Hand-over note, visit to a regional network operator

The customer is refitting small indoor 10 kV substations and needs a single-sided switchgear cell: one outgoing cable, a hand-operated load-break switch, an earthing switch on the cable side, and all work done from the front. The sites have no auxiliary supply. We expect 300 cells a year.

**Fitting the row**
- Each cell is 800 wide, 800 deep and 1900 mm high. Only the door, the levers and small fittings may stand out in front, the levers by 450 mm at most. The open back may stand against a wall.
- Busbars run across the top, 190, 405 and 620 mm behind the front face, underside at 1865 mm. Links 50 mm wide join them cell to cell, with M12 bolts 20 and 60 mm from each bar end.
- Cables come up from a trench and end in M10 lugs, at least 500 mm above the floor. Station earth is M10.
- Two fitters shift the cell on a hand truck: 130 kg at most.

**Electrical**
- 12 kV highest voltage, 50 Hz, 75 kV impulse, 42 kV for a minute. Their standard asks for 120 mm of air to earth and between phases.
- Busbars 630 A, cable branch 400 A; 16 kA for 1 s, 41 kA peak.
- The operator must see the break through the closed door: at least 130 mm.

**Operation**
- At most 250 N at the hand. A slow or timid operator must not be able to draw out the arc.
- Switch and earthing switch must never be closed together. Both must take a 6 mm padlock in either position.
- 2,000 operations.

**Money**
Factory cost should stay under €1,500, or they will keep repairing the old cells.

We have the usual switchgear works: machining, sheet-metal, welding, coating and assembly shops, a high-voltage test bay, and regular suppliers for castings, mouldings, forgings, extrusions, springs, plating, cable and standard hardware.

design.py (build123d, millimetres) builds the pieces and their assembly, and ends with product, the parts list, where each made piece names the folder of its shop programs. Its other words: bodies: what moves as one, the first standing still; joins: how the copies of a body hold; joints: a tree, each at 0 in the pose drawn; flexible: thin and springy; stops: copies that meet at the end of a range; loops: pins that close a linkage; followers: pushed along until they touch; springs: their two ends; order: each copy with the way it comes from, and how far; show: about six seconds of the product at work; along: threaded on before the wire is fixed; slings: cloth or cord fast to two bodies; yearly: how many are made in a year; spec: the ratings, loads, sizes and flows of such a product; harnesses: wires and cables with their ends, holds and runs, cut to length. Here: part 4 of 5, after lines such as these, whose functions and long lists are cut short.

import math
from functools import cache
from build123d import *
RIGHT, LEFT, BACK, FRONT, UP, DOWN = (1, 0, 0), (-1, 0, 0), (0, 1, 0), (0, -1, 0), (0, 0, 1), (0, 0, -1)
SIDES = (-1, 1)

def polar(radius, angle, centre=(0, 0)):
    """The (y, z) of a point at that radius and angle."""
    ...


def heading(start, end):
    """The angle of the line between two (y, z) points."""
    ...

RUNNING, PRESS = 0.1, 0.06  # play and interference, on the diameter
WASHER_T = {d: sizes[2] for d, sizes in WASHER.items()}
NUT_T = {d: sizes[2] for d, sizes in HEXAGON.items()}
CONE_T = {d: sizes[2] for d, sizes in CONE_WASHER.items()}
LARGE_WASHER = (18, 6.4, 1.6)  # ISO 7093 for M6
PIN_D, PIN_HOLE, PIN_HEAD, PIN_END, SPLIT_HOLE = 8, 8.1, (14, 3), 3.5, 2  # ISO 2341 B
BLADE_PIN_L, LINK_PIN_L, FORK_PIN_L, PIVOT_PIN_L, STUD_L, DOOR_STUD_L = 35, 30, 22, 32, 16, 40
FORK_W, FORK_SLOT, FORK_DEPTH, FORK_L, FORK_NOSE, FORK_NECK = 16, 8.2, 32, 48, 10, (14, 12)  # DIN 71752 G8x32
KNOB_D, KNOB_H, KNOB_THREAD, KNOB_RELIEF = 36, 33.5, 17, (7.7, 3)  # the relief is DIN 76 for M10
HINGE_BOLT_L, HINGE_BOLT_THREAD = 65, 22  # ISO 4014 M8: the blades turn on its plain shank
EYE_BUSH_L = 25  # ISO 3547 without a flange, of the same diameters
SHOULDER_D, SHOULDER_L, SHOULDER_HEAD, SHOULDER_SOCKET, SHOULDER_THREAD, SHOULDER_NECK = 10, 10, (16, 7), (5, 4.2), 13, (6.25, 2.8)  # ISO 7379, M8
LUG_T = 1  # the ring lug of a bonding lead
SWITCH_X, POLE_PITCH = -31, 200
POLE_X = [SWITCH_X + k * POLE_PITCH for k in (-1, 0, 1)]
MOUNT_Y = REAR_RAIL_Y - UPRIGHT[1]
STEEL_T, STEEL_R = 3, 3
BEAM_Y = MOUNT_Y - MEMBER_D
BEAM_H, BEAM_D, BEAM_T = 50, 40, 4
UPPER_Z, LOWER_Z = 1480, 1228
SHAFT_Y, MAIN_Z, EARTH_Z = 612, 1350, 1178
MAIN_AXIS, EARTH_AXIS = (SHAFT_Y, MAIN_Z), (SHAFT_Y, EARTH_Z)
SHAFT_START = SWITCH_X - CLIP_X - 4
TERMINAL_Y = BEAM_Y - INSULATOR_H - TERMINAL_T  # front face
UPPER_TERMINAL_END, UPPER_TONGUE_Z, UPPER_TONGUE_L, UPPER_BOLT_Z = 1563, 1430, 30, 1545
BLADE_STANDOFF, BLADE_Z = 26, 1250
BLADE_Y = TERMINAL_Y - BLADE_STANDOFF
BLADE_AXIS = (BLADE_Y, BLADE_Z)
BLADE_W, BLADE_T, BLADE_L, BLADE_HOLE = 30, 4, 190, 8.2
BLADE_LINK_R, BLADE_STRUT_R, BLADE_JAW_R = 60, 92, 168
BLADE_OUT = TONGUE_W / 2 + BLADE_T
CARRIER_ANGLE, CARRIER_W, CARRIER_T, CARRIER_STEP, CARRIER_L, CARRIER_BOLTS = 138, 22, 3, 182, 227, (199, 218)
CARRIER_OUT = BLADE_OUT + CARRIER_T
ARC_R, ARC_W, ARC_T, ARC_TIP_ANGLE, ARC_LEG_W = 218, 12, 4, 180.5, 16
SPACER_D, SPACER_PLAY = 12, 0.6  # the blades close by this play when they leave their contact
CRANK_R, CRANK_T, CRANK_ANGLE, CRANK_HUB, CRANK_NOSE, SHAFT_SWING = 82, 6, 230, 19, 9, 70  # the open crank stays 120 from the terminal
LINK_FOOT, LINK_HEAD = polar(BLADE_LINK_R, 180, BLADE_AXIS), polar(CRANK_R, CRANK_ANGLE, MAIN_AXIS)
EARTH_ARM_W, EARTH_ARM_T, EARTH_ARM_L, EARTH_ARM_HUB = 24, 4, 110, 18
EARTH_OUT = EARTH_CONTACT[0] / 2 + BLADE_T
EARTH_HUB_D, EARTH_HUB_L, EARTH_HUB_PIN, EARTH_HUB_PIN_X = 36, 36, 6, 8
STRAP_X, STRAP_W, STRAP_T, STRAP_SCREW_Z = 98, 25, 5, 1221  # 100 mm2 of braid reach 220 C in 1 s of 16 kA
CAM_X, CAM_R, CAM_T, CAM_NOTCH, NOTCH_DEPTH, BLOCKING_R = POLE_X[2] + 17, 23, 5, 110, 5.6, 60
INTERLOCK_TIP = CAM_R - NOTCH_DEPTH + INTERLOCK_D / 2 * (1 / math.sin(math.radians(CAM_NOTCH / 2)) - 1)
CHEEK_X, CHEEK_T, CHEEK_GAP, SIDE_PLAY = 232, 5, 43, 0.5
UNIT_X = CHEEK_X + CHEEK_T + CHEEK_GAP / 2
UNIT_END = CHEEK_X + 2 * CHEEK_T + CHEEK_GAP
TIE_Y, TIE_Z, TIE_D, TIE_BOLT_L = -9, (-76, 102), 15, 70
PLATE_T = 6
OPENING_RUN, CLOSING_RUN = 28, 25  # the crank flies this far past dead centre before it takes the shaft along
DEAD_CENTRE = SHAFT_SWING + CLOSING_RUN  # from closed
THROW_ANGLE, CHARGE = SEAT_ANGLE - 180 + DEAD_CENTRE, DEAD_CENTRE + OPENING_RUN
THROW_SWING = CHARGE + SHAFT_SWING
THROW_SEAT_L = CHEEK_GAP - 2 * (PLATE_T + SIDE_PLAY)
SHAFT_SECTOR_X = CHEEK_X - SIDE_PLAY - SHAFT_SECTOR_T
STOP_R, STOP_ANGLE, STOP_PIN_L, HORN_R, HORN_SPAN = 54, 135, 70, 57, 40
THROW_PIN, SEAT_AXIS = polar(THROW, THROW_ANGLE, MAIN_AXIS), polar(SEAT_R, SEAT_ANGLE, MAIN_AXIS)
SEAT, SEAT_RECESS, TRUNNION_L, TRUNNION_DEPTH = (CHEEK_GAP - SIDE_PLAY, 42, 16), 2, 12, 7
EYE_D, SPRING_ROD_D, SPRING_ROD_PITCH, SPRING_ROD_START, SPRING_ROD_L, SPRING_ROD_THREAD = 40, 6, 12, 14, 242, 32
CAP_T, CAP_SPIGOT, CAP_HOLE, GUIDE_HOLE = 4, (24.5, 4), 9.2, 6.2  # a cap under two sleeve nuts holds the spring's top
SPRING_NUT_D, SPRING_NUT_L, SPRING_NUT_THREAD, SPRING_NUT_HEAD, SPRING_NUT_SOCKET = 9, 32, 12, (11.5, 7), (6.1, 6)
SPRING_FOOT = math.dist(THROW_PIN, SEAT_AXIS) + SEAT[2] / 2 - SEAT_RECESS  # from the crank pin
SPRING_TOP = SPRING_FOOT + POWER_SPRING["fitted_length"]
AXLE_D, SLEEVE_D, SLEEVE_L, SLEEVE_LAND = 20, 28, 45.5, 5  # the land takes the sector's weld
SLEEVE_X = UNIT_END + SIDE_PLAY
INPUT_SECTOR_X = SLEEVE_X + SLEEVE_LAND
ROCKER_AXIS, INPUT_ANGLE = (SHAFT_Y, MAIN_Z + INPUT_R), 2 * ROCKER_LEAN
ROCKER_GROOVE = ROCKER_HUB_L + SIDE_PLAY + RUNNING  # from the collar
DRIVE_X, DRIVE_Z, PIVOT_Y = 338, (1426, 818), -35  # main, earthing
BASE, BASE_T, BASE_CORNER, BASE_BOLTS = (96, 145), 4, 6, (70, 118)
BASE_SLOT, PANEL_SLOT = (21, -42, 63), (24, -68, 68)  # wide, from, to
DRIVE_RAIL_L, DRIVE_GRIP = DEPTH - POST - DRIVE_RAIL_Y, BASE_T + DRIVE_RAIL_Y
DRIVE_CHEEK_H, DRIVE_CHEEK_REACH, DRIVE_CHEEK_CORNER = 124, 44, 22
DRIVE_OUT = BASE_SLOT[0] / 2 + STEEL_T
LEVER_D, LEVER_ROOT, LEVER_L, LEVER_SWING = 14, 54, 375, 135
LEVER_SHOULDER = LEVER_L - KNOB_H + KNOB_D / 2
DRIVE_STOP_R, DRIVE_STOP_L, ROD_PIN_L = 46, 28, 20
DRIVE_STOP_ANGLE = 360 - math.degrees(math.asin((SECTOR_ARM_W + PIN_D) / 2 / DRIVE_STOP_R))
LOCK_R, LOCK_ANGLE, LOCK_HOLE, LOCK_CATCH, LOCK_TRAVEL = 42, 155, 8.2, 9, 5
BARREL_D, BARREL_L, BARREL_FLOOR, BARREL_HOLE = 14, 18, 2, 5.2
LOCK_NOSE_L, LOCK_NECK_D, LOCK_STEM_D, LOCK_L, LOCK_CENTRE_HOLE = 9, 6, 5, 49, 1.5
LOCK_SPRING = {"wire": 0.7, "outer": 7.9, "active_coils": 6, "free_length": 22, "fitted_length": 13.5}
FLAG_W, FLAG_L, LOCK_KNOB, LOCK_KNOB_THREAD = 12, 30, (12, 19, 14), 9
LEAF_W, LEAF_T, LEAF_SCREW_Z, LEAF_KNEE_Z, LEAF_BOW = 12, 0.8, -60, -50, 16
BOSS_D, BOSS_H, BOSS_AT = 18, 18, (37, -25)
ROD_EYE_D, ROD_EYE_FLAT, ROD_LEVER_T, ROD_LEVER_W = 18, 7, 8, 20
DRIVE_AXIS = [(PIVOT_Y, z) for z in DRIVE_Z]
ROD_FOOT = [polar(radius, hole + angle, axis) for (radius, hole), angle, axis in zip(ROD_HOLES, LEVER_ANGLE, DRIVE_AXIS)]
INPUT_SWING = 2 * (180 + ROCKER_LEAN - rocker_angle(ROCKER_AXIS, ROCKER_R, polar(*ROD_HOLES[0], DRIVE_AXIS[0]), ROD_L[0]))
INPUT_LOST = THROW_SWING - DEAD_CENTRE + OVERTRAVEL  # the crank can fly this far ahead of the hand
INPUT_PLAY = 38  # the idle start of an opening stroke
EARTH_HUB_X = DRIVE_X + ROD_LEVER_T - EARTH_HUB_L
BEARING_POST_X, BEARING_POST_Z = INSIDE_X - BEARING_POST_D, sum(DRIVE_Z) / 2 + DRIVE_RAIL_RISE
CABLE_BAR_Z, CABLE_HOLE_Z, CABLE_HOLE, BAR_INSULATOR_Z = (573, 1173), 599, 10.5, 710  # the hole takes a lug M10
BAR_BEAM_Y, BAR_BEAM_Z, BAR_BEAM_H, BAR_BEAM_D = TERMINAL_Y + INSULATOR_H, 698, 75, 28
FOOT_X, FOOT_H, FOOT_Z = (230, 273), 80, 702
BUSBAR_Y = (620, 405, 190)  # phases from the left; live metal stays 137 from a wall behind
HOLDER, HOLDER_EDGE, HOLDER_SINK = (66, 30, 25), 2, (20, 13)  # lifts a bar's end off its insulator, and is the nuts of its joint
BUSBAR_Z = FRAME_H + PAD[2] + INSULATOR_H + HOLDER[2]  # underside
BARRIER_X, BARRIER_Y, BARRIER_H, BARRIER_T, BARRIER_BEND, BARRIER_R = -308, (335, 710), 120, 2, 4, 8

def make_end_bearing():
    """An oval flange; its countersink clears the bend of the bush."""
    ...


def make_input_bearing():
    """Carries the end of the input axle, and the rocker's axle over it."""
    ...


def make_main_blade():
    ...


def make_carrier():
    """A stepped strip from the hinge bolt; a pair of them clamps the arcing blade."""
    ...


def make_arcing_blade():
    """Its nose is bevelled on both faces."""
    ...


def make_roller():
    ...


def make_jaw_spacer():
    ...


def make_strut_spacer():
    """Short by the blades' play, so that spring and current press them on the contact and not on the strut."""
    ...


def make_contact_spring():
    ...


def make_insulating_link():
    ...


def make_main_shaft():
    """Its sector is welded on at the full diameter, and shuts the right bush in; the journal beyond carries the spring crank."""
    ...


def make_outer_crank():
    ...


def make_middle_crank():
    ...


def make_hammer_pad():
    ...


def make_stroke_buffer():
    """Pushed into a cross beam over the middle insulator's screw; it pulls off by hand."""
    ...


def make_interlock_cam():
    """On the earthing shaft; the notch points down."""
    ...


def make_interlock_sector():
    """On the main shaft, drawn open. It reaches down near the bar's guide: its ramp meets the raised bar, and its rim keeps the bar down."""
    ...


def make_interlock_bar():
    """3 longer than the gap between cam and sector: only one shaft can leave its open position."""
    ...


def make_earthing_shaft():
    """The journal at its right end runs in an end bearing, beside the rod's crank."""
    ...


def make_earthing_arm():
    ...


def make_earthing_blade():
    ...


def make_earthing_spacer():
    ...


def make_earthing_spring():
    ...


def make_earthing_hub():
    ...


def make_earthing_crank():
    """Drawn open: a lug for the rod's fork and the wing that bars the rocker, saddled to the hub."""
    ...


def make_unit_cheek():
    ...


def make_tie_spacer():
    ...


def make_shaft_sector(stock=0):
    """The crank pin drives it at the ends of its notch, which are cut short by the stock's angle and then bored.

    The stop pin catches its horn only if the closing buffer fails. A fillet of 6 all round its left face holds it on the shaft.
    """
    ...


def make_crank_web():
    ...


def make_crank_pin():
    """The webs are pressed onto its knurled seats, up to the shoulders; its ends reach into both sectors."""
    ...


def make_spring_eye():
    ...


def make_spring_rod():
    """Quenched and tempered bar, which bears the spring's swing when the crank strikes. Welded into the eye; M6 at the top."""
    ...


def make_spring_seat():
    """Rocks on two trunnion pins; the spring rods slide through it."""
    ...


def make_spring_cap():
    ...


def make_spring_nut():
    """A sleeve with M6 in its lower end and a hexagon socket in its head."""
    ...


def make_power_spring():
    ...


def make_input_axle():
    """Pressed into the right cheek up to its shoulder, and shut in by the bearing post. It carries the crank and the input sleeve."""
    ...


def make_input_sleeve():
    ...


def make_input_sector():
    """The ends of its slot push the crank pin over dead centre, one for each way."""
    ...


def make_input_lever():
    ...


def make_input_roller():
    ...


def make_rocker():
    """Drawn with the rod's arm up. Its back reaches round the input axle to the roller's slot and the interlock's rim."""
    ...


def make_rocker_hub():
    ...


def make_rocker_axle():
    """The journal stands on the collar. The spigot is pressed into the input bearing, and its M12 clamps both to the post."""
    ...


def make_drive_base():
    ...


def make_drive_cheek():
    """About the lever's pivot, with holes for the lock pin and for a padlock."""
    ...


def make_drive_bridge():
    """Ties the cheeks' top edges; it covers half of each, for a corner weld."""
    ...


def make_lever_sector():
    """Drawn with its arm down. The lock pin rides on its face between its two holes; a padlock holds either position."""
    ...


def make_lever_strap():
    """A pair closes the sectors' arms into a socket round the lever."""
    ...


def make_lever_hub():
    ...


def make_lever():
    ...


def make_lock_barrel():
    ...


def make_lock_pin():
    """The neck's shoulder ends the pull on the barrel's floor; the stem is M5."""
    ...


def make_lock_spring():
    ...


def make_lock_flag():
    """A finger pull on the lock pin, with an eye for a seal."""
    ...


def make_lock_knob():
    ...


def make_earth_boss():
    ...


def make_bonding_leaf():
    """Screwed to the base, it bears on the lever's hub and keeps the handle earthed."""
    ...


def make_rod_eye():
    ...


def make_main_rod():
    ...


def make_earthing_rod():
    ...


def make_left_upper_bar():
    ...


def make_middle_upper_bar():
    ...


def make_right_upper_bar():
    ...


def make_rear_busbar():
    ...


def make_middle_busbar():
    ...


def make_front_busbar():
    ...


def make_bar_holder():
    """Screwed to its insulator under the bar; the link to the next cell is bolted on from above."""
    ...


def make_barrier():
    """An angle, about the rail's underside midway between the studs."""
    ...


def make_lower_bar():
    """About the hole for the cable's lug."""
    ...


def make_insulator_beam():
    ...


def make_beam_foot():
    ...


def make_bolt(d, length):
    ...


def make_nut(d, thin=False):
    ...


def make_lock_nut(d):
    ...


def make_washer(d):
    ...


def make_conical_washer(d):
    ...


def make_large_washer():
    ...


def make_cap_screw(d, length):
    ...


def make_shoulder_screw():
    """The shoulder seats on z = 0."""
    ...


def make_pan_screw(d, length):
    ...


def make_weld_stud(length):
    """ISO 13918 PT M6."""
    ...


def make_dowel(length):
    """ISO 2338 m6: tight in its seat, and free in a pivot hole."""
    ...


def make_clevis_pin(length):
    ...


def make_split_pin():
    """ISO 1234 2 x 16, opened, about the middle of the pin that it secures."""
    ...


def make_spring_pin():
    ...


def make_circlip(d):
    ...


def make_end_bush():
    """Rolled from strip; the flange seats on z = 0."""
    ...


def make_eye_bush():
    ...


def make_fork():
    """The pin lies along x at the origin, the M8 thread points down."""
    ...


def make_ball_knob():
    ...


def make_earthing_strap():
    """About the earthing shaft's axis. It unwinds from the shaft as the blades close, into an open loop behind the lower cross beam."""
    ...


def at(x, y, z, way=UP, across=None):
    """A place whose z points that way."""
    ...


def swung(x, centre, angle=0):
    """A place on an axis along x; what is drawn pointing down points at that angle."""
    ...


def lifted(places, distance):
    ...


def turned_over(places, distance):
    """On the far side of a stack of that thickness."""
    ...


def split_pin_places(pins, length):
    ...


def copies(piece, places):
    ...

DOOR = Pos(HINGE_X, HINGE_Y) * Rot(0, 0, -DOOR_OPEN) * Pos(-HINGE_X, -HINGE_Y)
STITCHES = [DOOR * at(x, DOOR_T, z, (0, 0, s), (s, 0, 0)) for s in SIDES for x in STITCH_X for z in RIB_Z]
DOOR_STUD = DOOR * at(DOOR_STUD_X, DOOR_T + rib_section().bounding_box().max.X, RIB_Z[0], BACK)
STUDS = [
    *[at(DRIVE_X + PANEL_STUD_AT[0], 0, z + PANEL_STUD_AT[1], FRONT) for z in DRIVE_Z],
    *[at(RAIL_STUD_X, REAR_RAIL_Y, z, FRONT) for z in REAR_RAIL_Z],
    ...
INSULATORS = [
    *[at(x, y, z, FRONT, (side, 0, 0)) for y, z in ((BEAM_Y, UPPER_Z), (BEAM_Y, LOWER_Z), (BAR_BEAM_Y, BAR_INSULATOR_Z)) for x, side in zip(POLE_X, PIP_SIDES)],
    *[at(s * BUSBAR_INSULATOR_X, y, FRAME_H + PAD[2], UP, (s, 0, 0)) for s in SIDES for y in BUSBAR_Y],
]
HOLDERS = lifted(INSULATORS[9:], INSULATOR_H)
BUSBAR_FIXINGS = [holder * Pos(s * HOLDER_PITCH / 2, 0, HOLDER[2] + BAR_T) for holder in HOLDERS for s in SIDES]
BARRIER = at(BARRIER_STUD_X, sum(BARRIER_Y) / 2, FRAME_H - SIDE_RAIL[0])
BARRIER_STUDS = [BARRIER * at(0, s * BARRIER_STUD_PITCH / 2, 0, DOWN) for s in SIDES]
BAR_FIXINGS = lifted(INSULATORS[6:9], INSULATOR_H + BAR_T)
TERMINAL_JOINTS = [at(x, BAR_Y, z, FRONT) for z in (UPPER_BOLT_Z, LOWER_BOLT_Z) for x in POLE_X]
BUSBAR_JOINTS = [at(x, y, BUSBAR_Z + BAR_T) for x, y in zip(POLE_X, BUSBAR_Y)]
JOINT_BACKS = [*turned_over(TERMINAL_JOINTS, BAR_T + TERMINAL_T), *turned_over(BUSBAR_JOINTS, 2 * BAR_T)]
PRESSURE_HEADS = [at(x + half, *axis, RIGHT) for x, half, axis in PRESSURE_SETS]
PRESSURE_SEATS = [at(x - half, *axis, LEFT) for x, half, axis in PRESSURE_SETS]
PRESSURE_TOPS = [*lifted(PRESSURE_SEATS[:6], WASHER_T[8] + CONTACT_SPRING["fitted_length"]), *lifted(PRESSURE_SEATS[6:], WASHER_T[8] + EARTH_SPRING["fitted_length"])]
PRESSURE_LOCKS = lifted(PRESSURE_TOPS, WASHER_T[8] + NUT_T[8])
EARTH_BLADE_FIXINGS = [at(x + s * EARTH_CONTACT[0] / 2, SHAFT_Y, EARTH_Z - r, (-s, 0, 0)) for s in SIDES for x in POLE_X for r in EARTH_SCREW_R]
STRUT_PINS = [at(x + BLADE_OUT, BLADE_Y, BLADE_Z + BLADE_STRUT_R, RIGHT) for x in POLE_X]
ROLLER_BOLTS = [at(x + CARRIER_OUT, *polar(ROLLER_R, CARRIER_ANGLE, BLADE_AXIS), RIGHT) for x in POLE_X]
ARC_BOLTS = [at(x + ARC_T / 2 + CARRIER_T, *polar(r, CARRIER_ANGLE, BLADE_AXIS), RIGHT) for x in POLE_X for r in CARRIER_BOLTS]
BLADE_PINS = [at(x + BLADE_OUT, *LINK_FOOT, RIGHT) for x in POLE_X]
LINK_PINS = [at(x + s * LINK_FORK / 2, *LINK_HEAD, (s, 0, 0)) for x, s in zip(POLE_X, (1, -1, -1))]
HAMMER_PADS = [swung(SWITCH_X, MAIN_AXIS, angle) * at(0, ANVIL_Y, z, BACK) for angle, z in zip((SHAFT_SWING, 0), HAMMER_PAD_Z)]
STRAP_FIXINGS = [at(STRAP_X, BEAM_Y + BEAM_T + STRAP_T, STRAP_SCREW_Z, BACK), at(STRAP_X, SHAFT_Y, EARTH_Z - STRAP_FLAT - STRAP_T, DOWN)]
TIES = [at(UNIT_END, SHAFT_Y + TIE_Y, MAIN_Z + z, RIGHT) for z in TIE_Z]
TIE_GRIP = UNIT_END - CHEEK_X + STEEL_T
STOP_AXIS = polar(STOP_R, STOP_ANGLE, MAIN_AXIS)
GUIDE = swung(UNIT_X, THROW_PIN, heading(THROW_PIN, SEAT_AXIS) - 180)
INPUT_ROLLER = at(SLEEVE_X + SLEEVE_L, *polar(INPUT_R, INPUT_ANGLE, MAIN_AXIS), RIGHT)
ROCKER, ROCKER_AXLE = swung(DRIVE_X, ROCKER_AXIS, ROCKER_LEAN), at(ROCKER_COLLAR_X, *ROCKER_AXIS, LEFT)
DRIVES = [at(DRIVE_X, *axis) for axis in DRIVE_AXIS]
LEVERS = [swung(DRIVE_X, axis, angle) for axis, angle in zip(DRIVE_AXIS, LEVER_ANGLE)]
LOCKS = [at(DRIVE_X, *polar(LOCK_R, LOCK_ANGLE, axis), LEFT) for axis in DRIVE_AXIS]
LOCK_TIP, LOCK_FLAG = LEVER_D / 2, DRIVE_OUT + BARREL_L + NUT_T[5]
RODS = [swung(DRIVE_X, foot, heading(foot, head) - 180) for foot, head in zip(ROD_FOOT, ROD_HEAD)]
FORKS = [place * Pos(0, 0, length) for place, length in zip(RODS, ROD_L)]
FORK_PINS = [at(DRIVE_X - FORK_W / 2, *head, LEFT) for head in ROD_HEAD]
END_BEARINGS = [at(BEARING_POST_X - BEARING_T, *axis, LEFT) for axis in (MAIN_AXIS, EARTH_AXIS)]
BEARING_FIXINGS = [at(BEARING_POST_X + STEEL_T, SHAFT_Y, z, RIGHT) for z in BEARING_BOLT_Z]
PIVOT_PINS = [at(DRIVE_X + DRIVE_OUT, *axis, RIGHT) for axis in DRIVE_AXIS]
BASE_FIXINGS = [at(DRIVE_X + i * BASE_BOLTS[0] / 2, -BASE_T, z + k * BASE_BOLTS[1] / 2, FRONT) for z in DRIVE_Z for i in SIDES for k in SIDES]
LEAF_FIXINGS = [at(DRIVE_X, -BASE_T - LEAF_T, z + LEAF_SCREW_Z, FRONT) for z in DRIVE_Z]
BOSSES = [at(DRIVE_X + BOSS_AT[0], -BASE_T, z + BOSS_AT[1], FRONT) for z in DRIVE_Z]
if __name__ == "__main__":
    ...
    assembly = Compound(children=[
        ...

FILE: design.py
        *copies(make_main_blade(), [swung(x + s * (BLADE_OUT - BLADE_T / 2), BLADE_AXIS) for x in POLE_X for s in SIDES]),  # Main blade
        *copies(make_carrier(), [swung(x, BLADE_AXIS, CARRIER_ANGLE) * Rot(0, 0, turn) for x in POLE_X for turn in (180, 0)]),  # Carrier
        *copies(make_arcing_blade(), [swung(x, BLADE_AXIS) for x in POLE_X]),  # Arcing blade
        *copies(make_roller(), turned_over(ROLLER_BOLTS, CARRIER_T)),  # Roller
        *copies(make_bolt(5, 45), ROLLER_BOLTS),  # Roller bolt
        *copies(make_lock_nut(5), turned_over(ROLLER_BOLTS, 2 * CARRIER_OUT)),  # Roller nut
        *copies(make_strut_spacer(), [at(x + s * ARC_T / 2, BLADE_Y, BLADE_Z + BLADE_STRUT_R, (s, 0, 0)) for x in POLE_X for s in SIDES]),  # Strut spacer
        *copies(make_clevis_pin(BLADE_PIN_L), STRUT_PINS),  # Strut pin
        *copies(make_split_pin(), split_pin_places(STRUT_PINS, BLADE_PIN_L)),  # Strut split pin
        *copies(make_bolt(5, 20), ARC_BOLTS),  # Carrier bolt
        *copies(make_lock_nut(5), turned_over(ARC_BOLTS, ARC_T + 2 * CARRIER_T)),  # Carrier nut
        *copies(make_jaw_spacer(), turned_over(PRESSURE_HEADS[1:6:2], BLADE_T + SPACER_PLAY / 2)),  # Jaw spacer
        *copies(make_bolt(8, 65), PRESSURE_HEADS[1:6:2]),  # Contact bolt
        *copies(make_bolt(8, HINGE_BOLT_L), PRESSURE_HEADS[0:6:2]),  # Hinge bolt
        *copies(make_washer(8), PRESSURE_SEATS),  # Inner contact washer
        *copies(make_contact_spring(), lifted(PRESSURE_SEATS[:6], WASHER_T[8])),  # Contact spring
        *copies(make_earthing_spring(), lifted(PRESSURE_SEATS[6:], WASHER_T[8])),  # Earthing spring
        *copies(make_washer(8), PRESSURE_TOPS),  # Outer contact washer
        *copies(make_nut(8), lifted(PRESSURE_TOPS, WASHER_T[8])),  # Contact nut
        *copies(make_nut(8), [*PRESSURE_LOCKS[1:6:2], *PRESSURE_LOCKS[6:]]),  # Contact lock nut

        *copies(make_nut(8, thin=True), PRESSURE_LOCKS[0:6:2]),  # Hinge lock nut
        *copies(make_insulating_link(), [swung(x, LINK_FOOT, heading(LINK_FOOT, LINK_HEAD) - 180) for x in POLE_X]),  # Insulating link
        *copies(make_clevis_pin(BLADE_PIN_L), BLADE_PINS),  # Blade pin
        *copies(make_split_pin(), split_pin_places(BLADE_PINS, BLADE_PIN_L)),  # Blade split pin
        *copies(make_clevis_pin(LINK_PIN_L), LINK_PINS),  # Link pin
        *copies(make_split_pin(), split_pin_places(LINK_PINS, LINK_PIN_L)),  # Link split pin

        at(SHAFT_START, *MAIN_AXIS, RIGHT) * make_main_shaft(),  # Main shaft-1
        *copies(make_outer_crank(), [swung(x, MAIN_AXIS) for x in POLE_X[::2]]),  # Outer crank
        swung(SWITCH_X, MAIN_AXIS) * make_middle_crank(),  # Middle crank-1
        *copies(make_hammer_pad(), HAMMER_PADS),  # Hammer pad
        *copies(make_stroke_buffer(), [at(SWITCH_X, BEAM_Y + BEAM_T, z, BACK) for z in (UPPER_Z, LOWER_Z)]),  # Stroke buffer
        swung(CAM_X, MAIN_AXIS, SHAFT_SWING) * make_interlock_sector(),  # Interlock sector-1
        swung(CAM_X, EARTH_AXIS, 180) * make_interlock_cam(),  # Interlock cam-1
        at(CAM_X, SHAFT_Y, EARTH_Z + INTERLOCK_TIP) * make_interlock_bar(),  # Interlock bar-1
        at(SHAFT_START, *EARTH_AXIS, RIGHT) * make_earthing_shaft(),  # Earthing shaft-1
        *copies(make_earthing_arm(), [swung(x + s * (EARTH_OUT + EARTH_ARM_T / 2), EARTH_AXIS) for x in POLE_X for s in SIDES]),  # Earthing arm
        *copies(make_earthing_blade(), [swung(x + s * (EARTH_OUT - BLADE_T / 2), EARTH_AXIS) for x in POLE_X for s in SIDES]),  # Earthing blade
        *copies(make_conical_washer(5), EARTH_BLADE_FIXINGS),  # Blade washer
        *copies(make_bolt(5, 10), lifted(EARTH_BLADE_FIXINGS, CONE_T[5])),  # Blade screw
        *copies(make_earthing_spacer(), turned_over(PRESSURE_HEADS[6:], BLADE_T + SPACER_PLAY / 2)),  # Earthing spacer
        *copies(make_bolt(8, 90), PRESSURE_HEADS[6:]),  # Earthing bolt
        at(EARTH_HUB_X, *EARTH_AXIS, RIGHT) * make_earthing_hub(),  # Earthing hub-1
        swung(DRIVE_X, EARTH_AXIS) * make_earthing_crank(),  # Earthing crank-1
        at(EARTH_HUB_X + EARTH_HUB_PIN_X, SHAFT_Y, EARTH_Z - EARTH_HUB_D / 2) * make_spring_pin(),  # Hub pin-1
        swung(STRAP_X, EARTH_AXIS) * make_earthing_strap(),  # Earthing strap-1
        *copies(make_conical_washer(8), STRAP_FIXINGS),  # Strap washer
        *copies(make_bolt(8, 20), turned_over(STRAP_FIXINGS[:1], STRAP_T + BEAM_T)),  # Strap bolt
        *copies(make_nut(8), lifted(STRAP_FIXINGS[:1], CONE_T[8])),  # Strap nut
        *copies(make_bolt(8, 20), lifted(STRAP_FIXINGS[1:], CONE_T[8])),  # Strap screw

        *copies(make_unit_cheek(), [swung(x, MAIN_AXIS) for x in (CHEEK_X, UNIT_END - CHEEK_T)]),  # Unit cheek
        *copies(make_tie_spacer(), turned_over(TIES, CHEEK_T)),  # Tie spacer
        *copies(make_bolt(8, TIE_BOLT_L), TIES),  # Tie bolt
        *copies(make_washer(8), turned_over(TIES, TIE_GRIP)),  # Tie washer
        *copies(make_lock_nut(8), turned_over(TIES, TIE_GRIP + WASHER_T[8])),  # Tie nut
        at(UNIT_END, *STOP_AXIS, LEFT) * make_dowel(STOP_PIN_L),  # Stop pin-1
        swung(SHAFT_SECTOR_X, MAIN_AXIS) * make_shaft_sector(),  # Shaft sector-1
        *copies(make_crank_web(), [swung(UNIT_X + s * (THROW_SEAT_L + PLATE_T) / 2, MAIN_AXIS, THROW_ANGLE) for s in SIDES]),  # Crank web
        at(UNIT_X, *THROW_PIN, RIGHT) * make_crank_pin(),  # Crank pin-1
        GUIDE * make_spring_eye(),  # Spring eye-1
        GUIDE * at(-EYE_BUSH_L / 2, 0, 0, RIGHT) * make_eye_bush(),  # Eye bush-1
        *copies(make_spring_rod(), [GUIDE * Pos(s * SPRING_ROD_PITCH / 2, 0, SPRING_ROD_START) for s in SIDES]),  # Spring rod
        GUIDE * Pos(0, 0, math.dist(THROW_PIN, SEAT_AXIS)) * make_spring_seat(),  # Spring seat-1
        *copies(make_dowel(TRUNNION_L), [at(UNIT_X + s * (SEAT[0] / 2 - TRUNNION_DEPTH), *SEAT_AXIS, (s, 0, 0)) for s in SIDES]),  # Trunnion pin
        GUIDE * Pos(0, 0, SPRING_FOOT) * make_power_spring(),  # Power spring-1
        GUIDE * Pos(0, 0, SPRING_TOP) * make_spring_cap(),  # Spring cap-1
        *copies(make_spring_nut(), [GUIDE * Pos(s * SPRING_ROD_PITCH / 2, 0, SPRING_TOP + CAP_T) for s in SIDES]),  # Spring nut
        at(UNIT_END, *MAIN_AXIS, RIGHT) * make_input_axle(),  # Input axle-1
        at(SLEEVE_X, *MAIN_AXIS, RIGHT) * make_input_sleeve(),  # Input sleeve-1
        swung(INPUT_SECTOR_X, MAIN_AXIS) * make_input_sector(),  # Input sector-1
        swung(SLEEVE_X + SLEEVE_L, MAIN_AXIS, INPUT_ANGLE) * make_input_lever(),  # Input lever-1
        INPUT_ROLLER * Pos(0, 0, RUNNING) * make_input_roller(),  # Input roller-1
        INPUT_ROLLER * make_shoulder_screw(),  # Roller screw-1
        at(SLEEVE_X + SLEEVE_L + RUNNING + 0.05, *MAIN_AXIS, RIGHT) * make_circlip(AXLE_D),  # Axle circlip-1
        ROCKER * make_rocker(),  # Rocker-1
        ROCKER_AXLE * Pos(0, 0, SIDE_PLAY) * make_rocker_hub(),  # Rocker hub-1
        ROCKER_AXLE * make_rocker_axle(),  # Rocker axle-1
        ROCKER_AXLE * Pos(0, 0, ROCKER_GROOVE + 0.05) * make_circlip(AXLE_D),  # Rocker circlip-1
        at(BEARING_POST_X + STEEL_T, *ROCKER_AXIS, RIGHT) * make_washer(12),  # Rocker washer-1
        at(BEARING_POST_X + STEEL_T + WASHER_T[12], *ROCKER_AXIS, RIGHT) * make_bolt(12, 25),  # Rocker bolt-1
        END_BEARINGS[0] * make_input_bearing(),  # Input bearing-1
        END_BEARINGS[1] * make_end_bearing(),  # End bearing-1
        *copies(make_end_bush(), END_BEARINGS),  # End bush
        *copies(make_washer(8), BEARING_FIXINGS),  # Bearing washer
        *copies(make_bolt(8, 16), lifted(BEARING_FIXINGS, WASHER_T[8])),  # Bearing bolt

        *copies(make_drive_base(), [at(DRIVE_X, 0, z) for z in DRIVE_Z]),  # Drive base
        *copies(make_drive_cheek(), [drive * Pos(s * (DRIVE_OUT - STEEL_T / 2), 0) for drive in DRIVES for s in SIDES]),  # Drive cheek
        *copies(make_drive_bridge(), lifted(DRIVES, DRIVE_CHEEK_H / 2)),  # Drive bridge
        *copies(make_dowel(DRIVE_STOP_L), [drive * at(-DRIVE_STOP_L / 2, *polar(DRIVE_STOP_R, DRIVE_STOP_ANGLE), RIGHT) for drive in DRIVES]),  # Drive stop
        *copies(make_bolt(8, 30), BASE_FIXINGS),  # Drive bolt
        *copies(make_washer(8), turned_over(BASE_FIXINGS, DRIVE_GRIP)),  # Drive washer
        *copies(make_lock_nut(8), turned_over(BASE_FIXINGS, DRIVE_GRIP + WASHER_T[8])),  # Drive nut
        *copies(make_earth_boss(), BOSSES),  # Earth boss
        *copies(make_bolt(10, 16), lifted(BOSSES, BOSS_H + LUG_T)),  # Boss bolt
        *copies(make_bonding_leaf(), DRIVES),  # Bonding leaf
        *copies(make_pan_screw(5, 12), LEAF_FIXINGS),  # Leaf screw
        *copies(make_nut(5), turned_over(LEAF_FIXINGS, LEAF_T + BASE_T)),  # Leaf nut
        *copies(make_lever_sector(), [lever * Pos(s * (LEVER_D + STEEL_T) / 2, 0) for lever in LEVERS for s in SIDES]),  # Lever sector
        *copies(make_lever_strap(), [lever * Pos(0, s * (LEVER_D + STEEL_T) / 2) for lever in LEVERS for s in SIDES]),  # Lever strap
        *copies(make_lever_hub(), [drive * at((SIDE_PLAY - BASE_SLOT[0]) / 2, 0, 0, RIGHT) for drive in DRIVES]),  # Lever hub
        LEVERS[0] * at(0, 0, -LEVER_ROOT, DOWN) * make_lever(),  # Black lever-1
        LEVERS[1] * at(0, 0, -LEVER_ROOT, DOWN) * make_lever(),  # Red lever-1
        *copies(make_ball_knob(), [lever * at(0, 0, -LEVER_SHOULDER, DOWN) for lever in LEVERS]),  # Ball knob
        *copies(make_clevis_pin(PIVOT_PIN_L), PIVOT_PINS),  # Pivot pin
        *copies(make_split_pin(), split_pin_places(PIVOT_PINS, PIVOT_PIN_L)),  # Pivot split pin
        *copies(make_lock_barrel(), lifted(LOCKS, DRIVE_OUT)),  # Lock barrel
        *copies(make_lock_pin(), lifted(LOCKS, LOCK_TIP)),  # Lock pin
        *copies(make_lock_spring(), lifted(LOCKS, LOCK_TIP + LOCK_NOSE_L)),  # Lock spring
        *copies(make_nut(5), lifted(LOCKS, DRIVE_OUT + BARREL_L)),  # Lock stop nut
        *copies(make_lock_flag(), [swung(DRIVE_X - LOCK_FLAG, polar(LOCK_R, LOCK_ANGLE, axis), angle) for axis, angle in zip(DRIVE_AXIS, (180, 0))]),  # Lock flag
        *copies(make_nut(5), lifted(LOCKS, LOCK_FLAG + STEEL_T)),  # Flag nut
        *copies(make_nut(5), lifted(LOCKS, LOCK_FLAG + STEEL_T + NUT_T[5])),  # Knob nut
        *copies(make_lock_knob(), lifted(LOCKS, LOCK_FLAG + STEEL_T + 2 * NUT_T[5])),  # Lock knob
        *copies(make_dowel(ROD_PIN_L), [at(DRIVE_X - ROD_PIN_L / 2, *foot, RIGHT) for foot in ROD_FOOT]),  # Rod pin
        *copies(make_rod_eye(), RODS),  # Rod eye
        RODS[0] * Pos(0, 0, ROD_EYE_FLAT) * make_main_rod(),  # Main rod-1
        RODS[1] * Pos(0, 0, ROD_EYE_FLAT) * make_earthing_rod(),  # Earthing rod-1
        *copies(make_fork(), FORKS),  # Fork
        *copies(make_nut(8), turned_over(FORKS, FORK_L)),  # Fork nut
        *copies(make_clevis_pin(FORK_PIN_L), FORK_PINS),  # Fork pin
        *copies(make_split_pin(), split_pin_places(FORK_PINS, FORK_PIN_L)),  # Fork split pin

        at(POLE_X[0], TERMINAL_Y, UPPER_BOLT_Z) * make_left_upper_bar(),  # Left upper bar-1
        at(POLE_X[1], TERMINAL_Y, UPPER_BOLT_Z) * make_middle_upper_bar(),  # Middle upper bar-1
        at(POLE_X[2], TERMINAL_Y, UPPER_BOLT_Z) * make_right_upper_bar(),  # Right upper bar-1
        at(0, BUSBAR_Y[0], BUSBAR_Z) * make_rear_busbar(),  # Rear busbar-1
        at(0, BUSBAR_Y[1], BUSBAR_Z) * make_middle_busbar(),  # Middle busbar-1
        at(0, BUSBAR_Y[2], BUSBAR_Z) * make_front_busbar(),  # Front busbar-1
        *copies(make_bar_holder(), HOLDERS),  # Bar holder
        *copies(make_cap_screw(12, 30), lifted(HOLDERS, HOLDER[2] - HOLDER_SINK[1])),  # Holder screw
        *copies(make_conical_washer(12), BUSBAR_FIXINGS),  # Busbar washer
        *copies(make_bolt(12, 30), lifted(BUSBAR_FIXINGS, CONE_T[12])),  # Busbar bolt
        BARRIER * make_barrier(),  # Barrier-1
        *copies(make_weld_stud(STUD_L), BARRIER_STUDS),  # Barrier stud
        *copies(make_large_washer(), lifted(BARRIER_STUDS, BARRIER_T)),  # Barrier washer
        *copies(make_lock_nut(6), lifted(BARRIER_STUDS, BARRIER_T + LARGE_WASHER[2])),  # Barrier nut
        *copies(make_lower_bar(), [at(x, TERMINAL_Y, CABLE_HOLE_Z) for x in POLE_X]),  # Lower bar
        *copies(make_washer(10), JOINT_BACKS),  # Joint washer
        *copies(make_bolt(10, 30), lifted(JOINT_BACKS, WASHER_T[10])),  # Joint bolt
        *copies(make_conical_washer(10), [*TERMINAL_JOINTS, *BUSBAR_JOINTS]),  # Conical washer
        *copies(make_nut(10), lifted([*TERMINAL_JOINTS, *BUSBAR_JOINTS], CONE_T[10])),  # Joint nut
        *copies(make_washer(8), BAR_FIXINGS),  # Bar washer
        *copies(make_bolt(8, 20), lifted(BAR_FIXINGS, WASHER_T[8])),  # Bar bolt
        at(SWITCH_X, BAR_BEAM_Y, BAR_BEAM_Z) * make_insulator_beam(),  # Insulator beam-1
        *copies(make_beam_foot(), [at(SWITCH_X + s * FOOT_X[0], MOUNT_Y, FOOT_Z, (0, 0, s), (s, 0, 0)) for s in SIDES]),  # Beam foot
    ])


# ---- Product
STEEL, STRONG_STEEL, SHEET_STEEL, PIN_STEEL, TOUGH_STEEL = "mild steel S235", "structural steel S355", "steel DC01", "steel C45", "alloy steel 42CrMo4"
COPPER, ALUMINIUM, INSERT_ALLOY, EPOXY = "copper ETP", "aluminium 6101-T6", "aluminium 6061-T6", "cast epoxy"
GREY, DARK, BLUE, CREAM, ZINC = "#8b9196 paint", "#4f5156 paint", "#1a4b9e paint", "#c4c3b0 paint", "zinc steel"
POLES, HAND_DRIVES = (1, 2, 3), {1: "main", 2: "earthing"}
PRESSURE_PARTS = ("Inner contact washer", "Outer contact washer", "Contact nut")


def made(material, finish, *names):
    return {name: {"folder": name.lower().replace(" ", "_"), "material": material, "finish": finish} for name in names}


def bought(what, *names, **data):
    return {name: {"bought": what, **data} for name in names}


def thread(male, d, pitch, start, end):
    return [{"male": male, "d": d, "pitch": pitch, "from": [0, 0, start], "to": [0, 0, end]}]


def some(name, *numbers):
    return [f"{name}-{n}" for n in numbers]


def every(name, count):
    return some(name, *range(1, count + 1))


def nth(n, *names):
    """The n-th copy of each of these pieces."""
    return [f"{name}-{n}" for name in names]


def pair(n, *names):
    """The n-th pair of copies of each of these pieces."""
    return [f"{name}-{k}" for name in names for k in (2 * n - 1, 2 * n)]


def joined(kind, copy, *others):
    return [[copy, other, kind] for other in others]


def point(place, distance=0):
    return list((place * Pos(0, 0, distance)).position)


def direction(place, way=UP):
    return list((place * Pos(way)).position - place.position)


def hinge(name, on, x, centre, axis=RIGHT, **more):
    return {"name": name, "type": "hinge", "on": on, "moves": name, "at": [x, *centre], "axis": axis, **more}


def slide(name, on, place, axis, **more):
    return {"name": name, "type": "slide", "on": on, "moves": name, "at": place, "axis": axis, **more}


def others(joint, stage):
    """Where the rest of the switch's drive stands while this joint runs."""
    return {name: value for name, value in {**UNLOCKED, **stage}.items() if name != joint}


def put(names, way=None, travel=60, **more):
    step = {"put": [names] if isinstance(names, str) else names, **more}
    return {**step, "from": way, "travel": travel} if way else step


def group(name, *steps):
    return {"group": name, "steps": list(steps)}


def pressure_set(numbers, lock_nuts, springs=None):
    inner, *outer = (some(name, *numbers) for name in PRESSURE_PARTS)
    return [put(names, LEFT, 40) for names in (inner, springs or some("Contact spring", *numbers), *outer, lock_nuts)]


def blade_steps(n):
    (left_blade, right_blade), (left_spacer, right_spacer), (left_carrier, right_carrier) = (pair(n, name) for name in ("Main blade", "Strut spacer", "Carrier"))
    return [
        group(
            f"blade {n}",
            put(f"Arcing blade-{n}"), put(left_spacer, LEFT), put(right_spacer, RIGHT), put(left_blade, LEFT), put(right_blade, RIGHT),
            put(f"Strut pin-{n}", RIGHT), put(f"Strut split pin-{n}", UP, 15),
            put(left_carrier, LEFT), put(f"Roller-{n}", RIGHT), put(right_carrier, RIGHT),
            put([f"Roller bolt-{n}", *pair(n, "Carrier bolt")], RIGHT), put([f"Roller nut-{n}", *pair(n, "Carrier nut")], LEFT),
            put(f"Jaw spacer-{n}", BACK), put(f"Contact bolt-{n}", RIGHT, 70), *pressure_set([2 * n], f"Contact lock nut-{n}"),
        ),
        put(f"@blade {n}", FRONT, 200, turn={"at": [POLE_X[n - 1], *BLADE_AXIS], "axis": RIGHT, "angle": 60}),
    ]


def drive_steps(n):
    """A drive is built on the bench with its rod, which then goes in through the panel's slot."""
    name, lever, rod = HAND_DRIVES[n], ("Black lever-1", "Red lever-1")[n - 1], ("Main rod-1", "Earthing rod-1")[n - 1]
    left_sector, right_sector = pair(n, "Lever sector")
    along, out = direction(RODS[n - 1]), direction(RODS[n - 1], DOWN)
    return [
        group(f"{name} rod", put(rod), put(f"Rod eye-{n}", out), put(f"Fork nut-{n}", along), put(f"Fork-{n}", along)),
        group(
            f"{name} lever",
            put(lever), put(left_sector, LEFT), put(right_sector, RIGHT),
            *[put(strap, direction(LEVERS[n - 1], way)) for strap, way in zip(pair(n, "Lever strap"), (FRONT, BACK))], put(f"Lever hub-{n}", RIGHT),
            put(f"Ball knob-{n}", direction(LEVERS[n - 1], DOWN)), put(f"@{name} rod", UP, 120), put(f"Rod pin-{n}", RIGHT),
        ),
        group(
            f"{name} drive",
            put(f"Drive base-{n}"), put(pair(n, "Drive cheek"), FRONT), put(f"Drive bridge-{n}", UP), put(f"Lock barrel-{n}", LEFT), put(f"Earth boss-{n}", FRONT, 90),
            put(f"Bonding leaf-{n}", FRONT, 100), put(f"Leaf screw-{n}", FRONT, 100), put(f"Leaf nut-{n}", BACK),
            put(f"@{name} lever", out, 850), put(f"Pivot pin-{n}", RIGHT, 70), put(f"Pivot split pin-{n}", UP, 20), put(f"Drive stop-{n}", LEFT, 70),
            put(f"Lock spring-{n}", RIGHT, 90), put(f"Lock pin-{n}", RIGHT, 110), put(f"Lock stop nut-{n}", LEFT),
        ),
        put(f"@{name} drive", out, 850),
    ]


def stud_nuts(name):
    return [put(f"{name}-{n}", direction(stud), 40) for n, stud in enumerate([*STUDS, DOOR_STUD], 1)]


def lug(copy, place, distance, size, out):
    return {"on": copy, "by": f"ring M{size}", "at": point(place, distance), "out": out, "row": direction(place)}


def stud_lug(n, out):
    return lug(f"Bonding stud-{n}", STUDS[n - 1], 1 + NUT_T[6], 6, out)


def bonding_lead(name, start, end, length, *via, dressed=False):
    return {
        "name": name, "after": "Boss bolt-2", "ends": {"a": start, "b": end},
        "runs": [{"via": ["a", length, *via, "b"], "dressed": dressed}], "wires": [["PE", "a.1", "b.1", "4 mm2 flex orange"]],
    }


INWARD, OUTWARD = direction(DOOR, BACK), direction(DOOR, FRONT)
HEAD_INSERTS = [*every("Twin insert", 6), *every("Bar insert", 3), *every("Foot insert", 21)[len(INSULATORS):]]
HINGE_UNIT, LATCH_UNIT = "weld-on lift-off hinge 14 x 80, pin 8, with brass ring", "key-locking quarter-turn latch with round grip, tongue 45"
BUSH_STRIP = "mild steel strip with sintered bronze and PTFE lining"
LONG_RIVET, SHORT_RIVET = "blind rivet 4 x 10, dome, aluminium, grip 5 to 6.5", "blind rivet 4 x 6, dome, aluminium, grip 1 to 3"
RIVETS = [nth(n, name, f"{name} mandrel") for name, count in (("Pane rivet", 4), ("Plate rivet", 3)) for n in range(1, count + 1)]
BEADS = every("Stitch weld", len(STITCHES))
UNLOCKED = {"main lock": LOCK_TRAVEL}
# The stages of an opening stroke. The input's and the crank's angles are their lost motions, each on the next body.
FIRING = 6  # past dead centre, where the spring overcomes its own friction
TAKEN_UP = {"input": INPUT_PLAY, "spring crank": 0, "main shaft": 0}
CHARGED = {**TAKEN_UP, "spring crank": DEAD_CENTRE + FIRING}
STRUCK = {**TAKEN_UP, "input": INPUT_PLAY + FIRING - OPENING_RUN, "spring crank": CHARGE}
THROWN = {**STRUCK, "input": STRUCK["input"] - SHAFT_SWING, "main shaft": SHAFT_SWING}
OPENED = {**THROWN, "input": INPUT_SWING - THROW_SWING}
INPUT_RANGE = [INPUT_PLAY - INPUT_LOST, INPUT_PLAY]

product = {
    "name": "Single-sided 10 kV switchgear cell",
    "yearly": 300,
    "pieces": {
        **made(SHEET_STEEL, GREY, "Right panel", "Left panel", "Header"),
        **made(STEEL, GREY, "Sill", "Header post"),
        **made(STEEL, DARK, "Side rail", "Drive rail", "Rear post", "Rear angle", "Rear rail", "Upright", "Bearing post"),
        **made(STEEL, DARK, "Insulator pad", "Lifting lug", "Earth lug", "Beam foot"),
        **made(STRONG_STEEL, DARK, "Insulator beam", "Backing plate"),
        **made(SHEET_STEEL, BLUE, "Door leaf", "Door rib"),
        **made("acrylic", "clear", "Pane"),
        **made("rubber EPDM", "black rubber", "Window gasket"),
        **made("aluminium 5052-H32", "yellow paint", "Warning plate"),
        **made(STEEL, CREAM, "Right side member", "Left side member", "Unit bracket", "Earthing arm"),
        **made(STRONG_STEEL, CREAM, "Upper cross beam", "Lower cross beam", "Shaft steady", "Hammer pad", "Interlock cam", "Interlock sector"),
        **made(STRONG_STEEL, CREAM, "Main shaft", "Outer crank", "Middle crank", "Shaft sector", "Earthing shaft"),
        **made("bronze CuSn12", "bronze", "Shaft bush"),
        **made(EPOXY, "#eef1f3 plastic", "Insulator"),
        **made(INSERT_ALLOY, "aluminium", "Foot insert", "Twin insert", "Bar insert", "Bar holder"),
        **made("PC", "clear", "Barrier"),
        **made(COPPER, "copper", "Upper terminal", "Lower terminal", "Earthing contact", "Main blade", "Earthing blade"),
        **made(COPPER, "nickel", "Arcing blade"),
        **made("phosphor bronze", "phosphor bronze", "Arcing fingers"),
        **made("melamine", "#e9dfb8 plastic", "Right chute half", "Left chute half"),
        **made("PA6", "#ece5c8 plastic", "Roller"),
        **made("rubber NR", "#55555a rubber", "Blade buffer"),
        **made("rubber NBR", "black rubber", "Stroke buffer"),
        **made(EPOXY, "#2e2d31 plastic", "Insulating link"),
        **made(STRONG_STEEL, ZINC, "Carrier"),
        **made(STEEL, ZINC, "Jaw spacer", "Strut spacer", "Earthing spacer", "Earthing hub", "Earthing crank", "Unit cheek", "Tie spacer"),
        **made(STEEL, ZINC, "Spring eye", "Spring seat", "Spring cap", "Input axle", "Input sleeve", "Rocker hub", "Input bearing", "End bearing"),
        "Spring rod": {"folder": "spring_rod", "material": TOUGH_STEEL, "finish": ZINC, "threads": thread(True, 6, 1, SPRING_ROD_L - SPRING_ROD_THREAD, SPRING_ROD_L)},
        "Spring nut": {"folder": "spring_nut", "material": PIN_STEEL, "finish": ZINC, "threads": thread(False, 6, 1, -SPRING_NUT_L, SPRING_NUT_THREAD - SPRING_NUT_L)},
        **made(STRONG_STEEL, ZINC, "Pivot bracket", "Crank web", "Input sector", "Input lever", "Rocker"),
        **made(STRONG_STEEL, ZINC, "Drive base", "Drive cheek", "Drive bridge", "Lever sector", "Lever strap", "Main rod", "Earthing rod"),
        **made(PIN_STEEL, ZINC, "Rocker axle", "Input roller"),
        **made(TOUGH_STEEL, ZINC, "Interlock bar", "Crank pin"),
        **made("spring steel", "steel", "Power spring", "Contact spring", "Earthing spring", "Lock spring"),
        **made(STEEL, ZINC, "Earth boss", "Lever hub", "Lock barrel", "Lock flag", "Rod eye"),
        "Black lever": {"folder": "lever", "material": STRONG_STEEL, "finish": "black paint"},
        "Red lever": {"folder": "lever", "material": STRONG_STEEL, "finish": "#d3402f paint"},
        "Lock pin": {"folder": "lock_pin", "material": PIN_STEEL, "finish": ZINC, "threads": thread(True, 5, 0.8, LOCK_NOSE_L + LOCK_SPRING["fitted_length"], LOCK_L)},
        "Lock knob": {"folder": "lock_knob", "material": STEEL, "finish": DARK, "threads": thread(False, 5, 0.8, 0, LOCK_KNOB_THREAD)},
        "Bonding leaf": {"folder": "bonding_leaf", "material": "phosphor bronze", "finish": "phosphor bronze", "flexible": True},
        **made(ALUMINIUM, "aluminium", "Left upper bar", "Middle upper bar", "Right upper bar", "Rear busbar", "Middle busbar", "Front busbar", "Lower bar"),
        **bought("ISO4017 M4x12", "Chute bolt"),
        **bought("ISO4017 M5x10", "Blade screw"),
        **bought("ISO4017 M5x20", "Carrier bolt"),
        **bought("ISO4017 M5x45", "Roller bolt"),
        **bought("ISO4017 M8x16", "Bearing bolt"),
        **bought("ISO4017 M8x20", "Bar bolt", "Strap bolt", "Strap screw"),

        **bought("ISO4017 M8x30", "Drive bolt"),
        **bought("ISO4017 M8x65", "Contact bolt"),
        **bought(f"ISO4017 M8x{TIE_BOLT_L}", "Tie bolt"),
        **bought("ISO4017 M8x90", "Earthing bolt"),
        **bought("ISO4017 M10x16", "Boss bolt"),
        **bought("ISO4017 M10x25", "Mounting bolt"),
        **bought("ISO4017 M10x30", "Earth bolt", "Joint bolt"),
        **bought("ISO4017 M12x25", "Insulator bolt", "Rocker bolt"),
        **bought("ISO4017 M12x30", "Pad bolt", "Busbar bolt"),
        **bought("ISO4762 M8x25", "Terminal screw", finish=ZINC),
        **bought("ISO4762 M12x25", "Insulator screw", finish=ZINC),
        **bought("ISO4762 M12x30", "Holder screw", finish=ZINC),
        **bought("ISO7380 M8x25", "Button screw", finish=ZINC),
        **bought("ISO7045 M4x12", "Chute screw"),
        **bought("ISO7045 M4x25", "Chute tie"),
        **bought("ISO7045 M5x8", "Header screw"),
        **bought("ISO7045 M5x12", "Latch screw", "Leaf screw"),
        **bought("ISO7045 M5x16", "Buffer screw"),
        **bought("ISO4032 M4", "Chute nut"),
        **bought("ISO4032 M5", "Latch nut", "Leaf nut", "Lock stop nut", "Flag nut", "Knob nut"),
        **bought("ISO4032 M6", "Stud nut", "Lug nut"),
        **bought("ISO4032 M8", "Fork nut", "Strap nut", "Contact nut", "Contact lock nut"),
        **bought("ISO4032 M10", "Earth nut", "Joint nut"),
        **bought("ISO4035 M8", "Hinge lock nut"),
        **bought("ISO7040 M5", "Roller nut", "Carrier nut"),
        **bought("ISO7040 M6", "Barrier nut"),
        **bought("ISO7040 M8", "Tie nut", "Drive nut"),
        **bought("ISO7040 M10", "Mounting nut"),
        **bought("ISO7089 M4", "Pane washer", "Rivet washer"),
        **bought("ISO7089 M8", "Inner contact washer", "Outer contact washer", "Tie washer", "Drive washer", "Bar washer", "Bearing washer"),
        **bought("ISO7089 M10", "Earth washer", "Mounting washer", "Joint washer"),
        **bought("ISO7089 M12", "Insulator washer", "Rocker washer"),
        **{
            name: {"bought": f"ISO2338 {PIN_D}x{length}"}
            for name, length in (("Stop pin", STOP_PIN_L), ("Trunnion pin", TRUNNION_L), ("Drive stop", DRIVE_STOP_L), ("Rod pin", ROD_PIN_L))
        },
        **bought(
            "hexagon bolt ISO 4014 M8 x 65, 8.8", "Hinge bolt",
            material="bolt steel 23MnB4", finish=ZINC, grams=30, threads=thread(True, 8, 1.25, HINGE_BOLT_THREAD - HINGE_BOLT_L, -HINGE_BOLT_L),
        ),
        **bought("flanged composite bush 20 x 23 x 11.5, flange 30", "End bush", material=BUSH_STRIP, finish="tin-plated steel", grams=12),
        **bought("toothed lock washer DIN 6797 A for M5", "Header washer", material="spring steel", finish=ZINC, grams=0.2),
        **{
            name: {"bought": f"conical spring washer DIN 6796 for M{d}", "material": "spring steel", "finish": ZINC, "grams": grams}
            for name, d, grams in (("Blade washer", 5, 0.7), ("Strap washer", 8, 3.1), ("Conical washer", 10, 6.4), ("Busbar washer", 12, 12.4))
        },
        **bought("wrapped composite bush 20 x 23 x 25", "Eye bush", material=BUSH_STRIP, finish="tin-plated steel", grams=19),
        **bought(
            "shoulder screw 10 x 10, M8, ISO 7379, 12.9", "Roller screw",
            material="alloy steel 12.9", finish="blackened steel", grams=20.4, threads=thread(True, 8, 1.25, -SHOULDER_NECK[1], -SHOULDER_THREAD),
        ),
        **bought("large washer ISO7093 M6, 18 x 1.6, zinc steel", "Barrier washer", material="mild steel", finish=ZINC, grams=2.8),
        **{
            name: {"bought": f"clevis pin ISO2341 B 8 x {length}, 2 mm cross hole, quenched and tempered, zinc-plated", "material": PIN_STEEL, "finish": ZINC, "grams": grams}
            for name, length, grams in (
                ("Blade pin", BLADE_PIN_L, 17), ("Strut pin", BLADE_PIN_L, 17), ("Link pin", LINK_PIN_L, 15), ("Fork pin", FORK_PIN_L, 12), ("Pivot pin", PIVOT_PIN_L, 16),
            )
        },
        **bought(
            "opened split pin ISO1234 2 x 16, in 8 mm pin, zinc-plated steel", "Blade split pin", "Strut split pin", "Link split pin", "Fork split pin", "Pivot split pin",
            material="mild steel", finish=ZINC, grams=0.4, set=True,
        ),
        **bought("slotted spring pin ISO 8752 6 x 36, heavy duty", "Hub pin", material="spring steel", finish="oiled spring steel", grams=5),
        **bought("shaft circlip DIN 471 25 x 1.2, groove 23.9 x 1.3", "Shaft circlip", material="spring steel", finish="blackened spring steel", grams=1.8, flexible=True),
        **bought("shaft circlip DIN 471 20 x 1.2, groove 19 x 1.3", "Axle circlip", "Rocker circlip", material="spring steel", finish="blackened spring steel", grams=1.3, flexible=True),
        **bought("E-clip DIN 6799 24, 44 x 2, groove 24 x 2.1", "Shaft E-clip", material="spring steel", finish="blackened spring steel", grams=9.5),
        **bought("fork head DIN 71752 G8x32, M8", "Fork", material="free-cutting steel", finish=ZINC, grams=54, threads=thread(False, 8, 1.25, -FORK_L, -FORK_DEPTH)),
        **bought("ball knob 36, M10, black phenolic", "Ball knob", material="phenolic plastic", finish="#3c4044 plastic", grams=32, threads=thread(False, 10, 1.5, 0, KNOB_THREAD)),
        **bought("weld stud M6 x 16, ISO 13918 PT, steel 4.8", "Bonding stud", "Barrier stud", material=STEEL, finish="steel", grams=3, threads=thread(True, 6, 1, 1, STUD_L)),
        **bought("weld stud M6 x 40, ISO 13918 PT, steel 4.8", "Door stud", material=STEEL, finish="steel", grams=7.3, threads=thread(True, 6, 1, 1, DOOR_STUD_L)),
        **bought("MIG filler G3Si1, ISO 14341, laid as a bead 22 long", "Stitch weld", material="mild steel", finish=BLUE, grams=1.9),
        **bought(LONG_RIVET, "Pane rivet", material="aluminium AlMg3.5", finish="aluminium", grams=0.4, set=True),
        **bought(LONG_RIVET, "Pane rivet mandrel", material="mild steel", finish=ZINC, grams=0.4),
        **bought(SHORT_RIVET, "Plate rivet", material="aluminium AlMg3.5", finish="aluminium", grams=0.3, set=True),
        **bought(SHORT_RIVET, "Plate rivet mandrel", material="mild steel", finish=ZINC, grams=0.3),
        **bought(HINGE_UNIT, "Hinge lower half", material=STEEL, finish=GREY, grams=63),
        **bought(HINGE_UNIT, "Hinge upper half", material=STEEL, finish=BLUE, grams=40),
        **bought(HINGE_UNIT, "Hinge ring", material="brass", finish="brass", grams=0.9),
        **bought(LATCH_UNIT, "Latch body", material="zinc die casting", finish="dark grey paint", grams=60),
        **bought(LATCH_UNIT, "Latch handle", material="PA6-GF30", finish="black plastic", grams=48),
        **bought(LATCH_UNIT, "Latch tongue", material="mild steel", finish=ZINC, grams=25),
        **bought("earthing strap of flat copper braid 25 x 5, 100 mm2, pressed ends for M8", "Earthing strap", material="copper braid", finish="copper", grams=205),
        **bought("self-adhesive earth label, triangle 47", "Earth label", material="PVC", finish="#f2dc2a plastic", grams=0.3),
        **bought("self-adhesive rating plate 77 x 38", "Rating plate", material="PET", finish="#dfe3ee plastic", grams=0.9),
    },
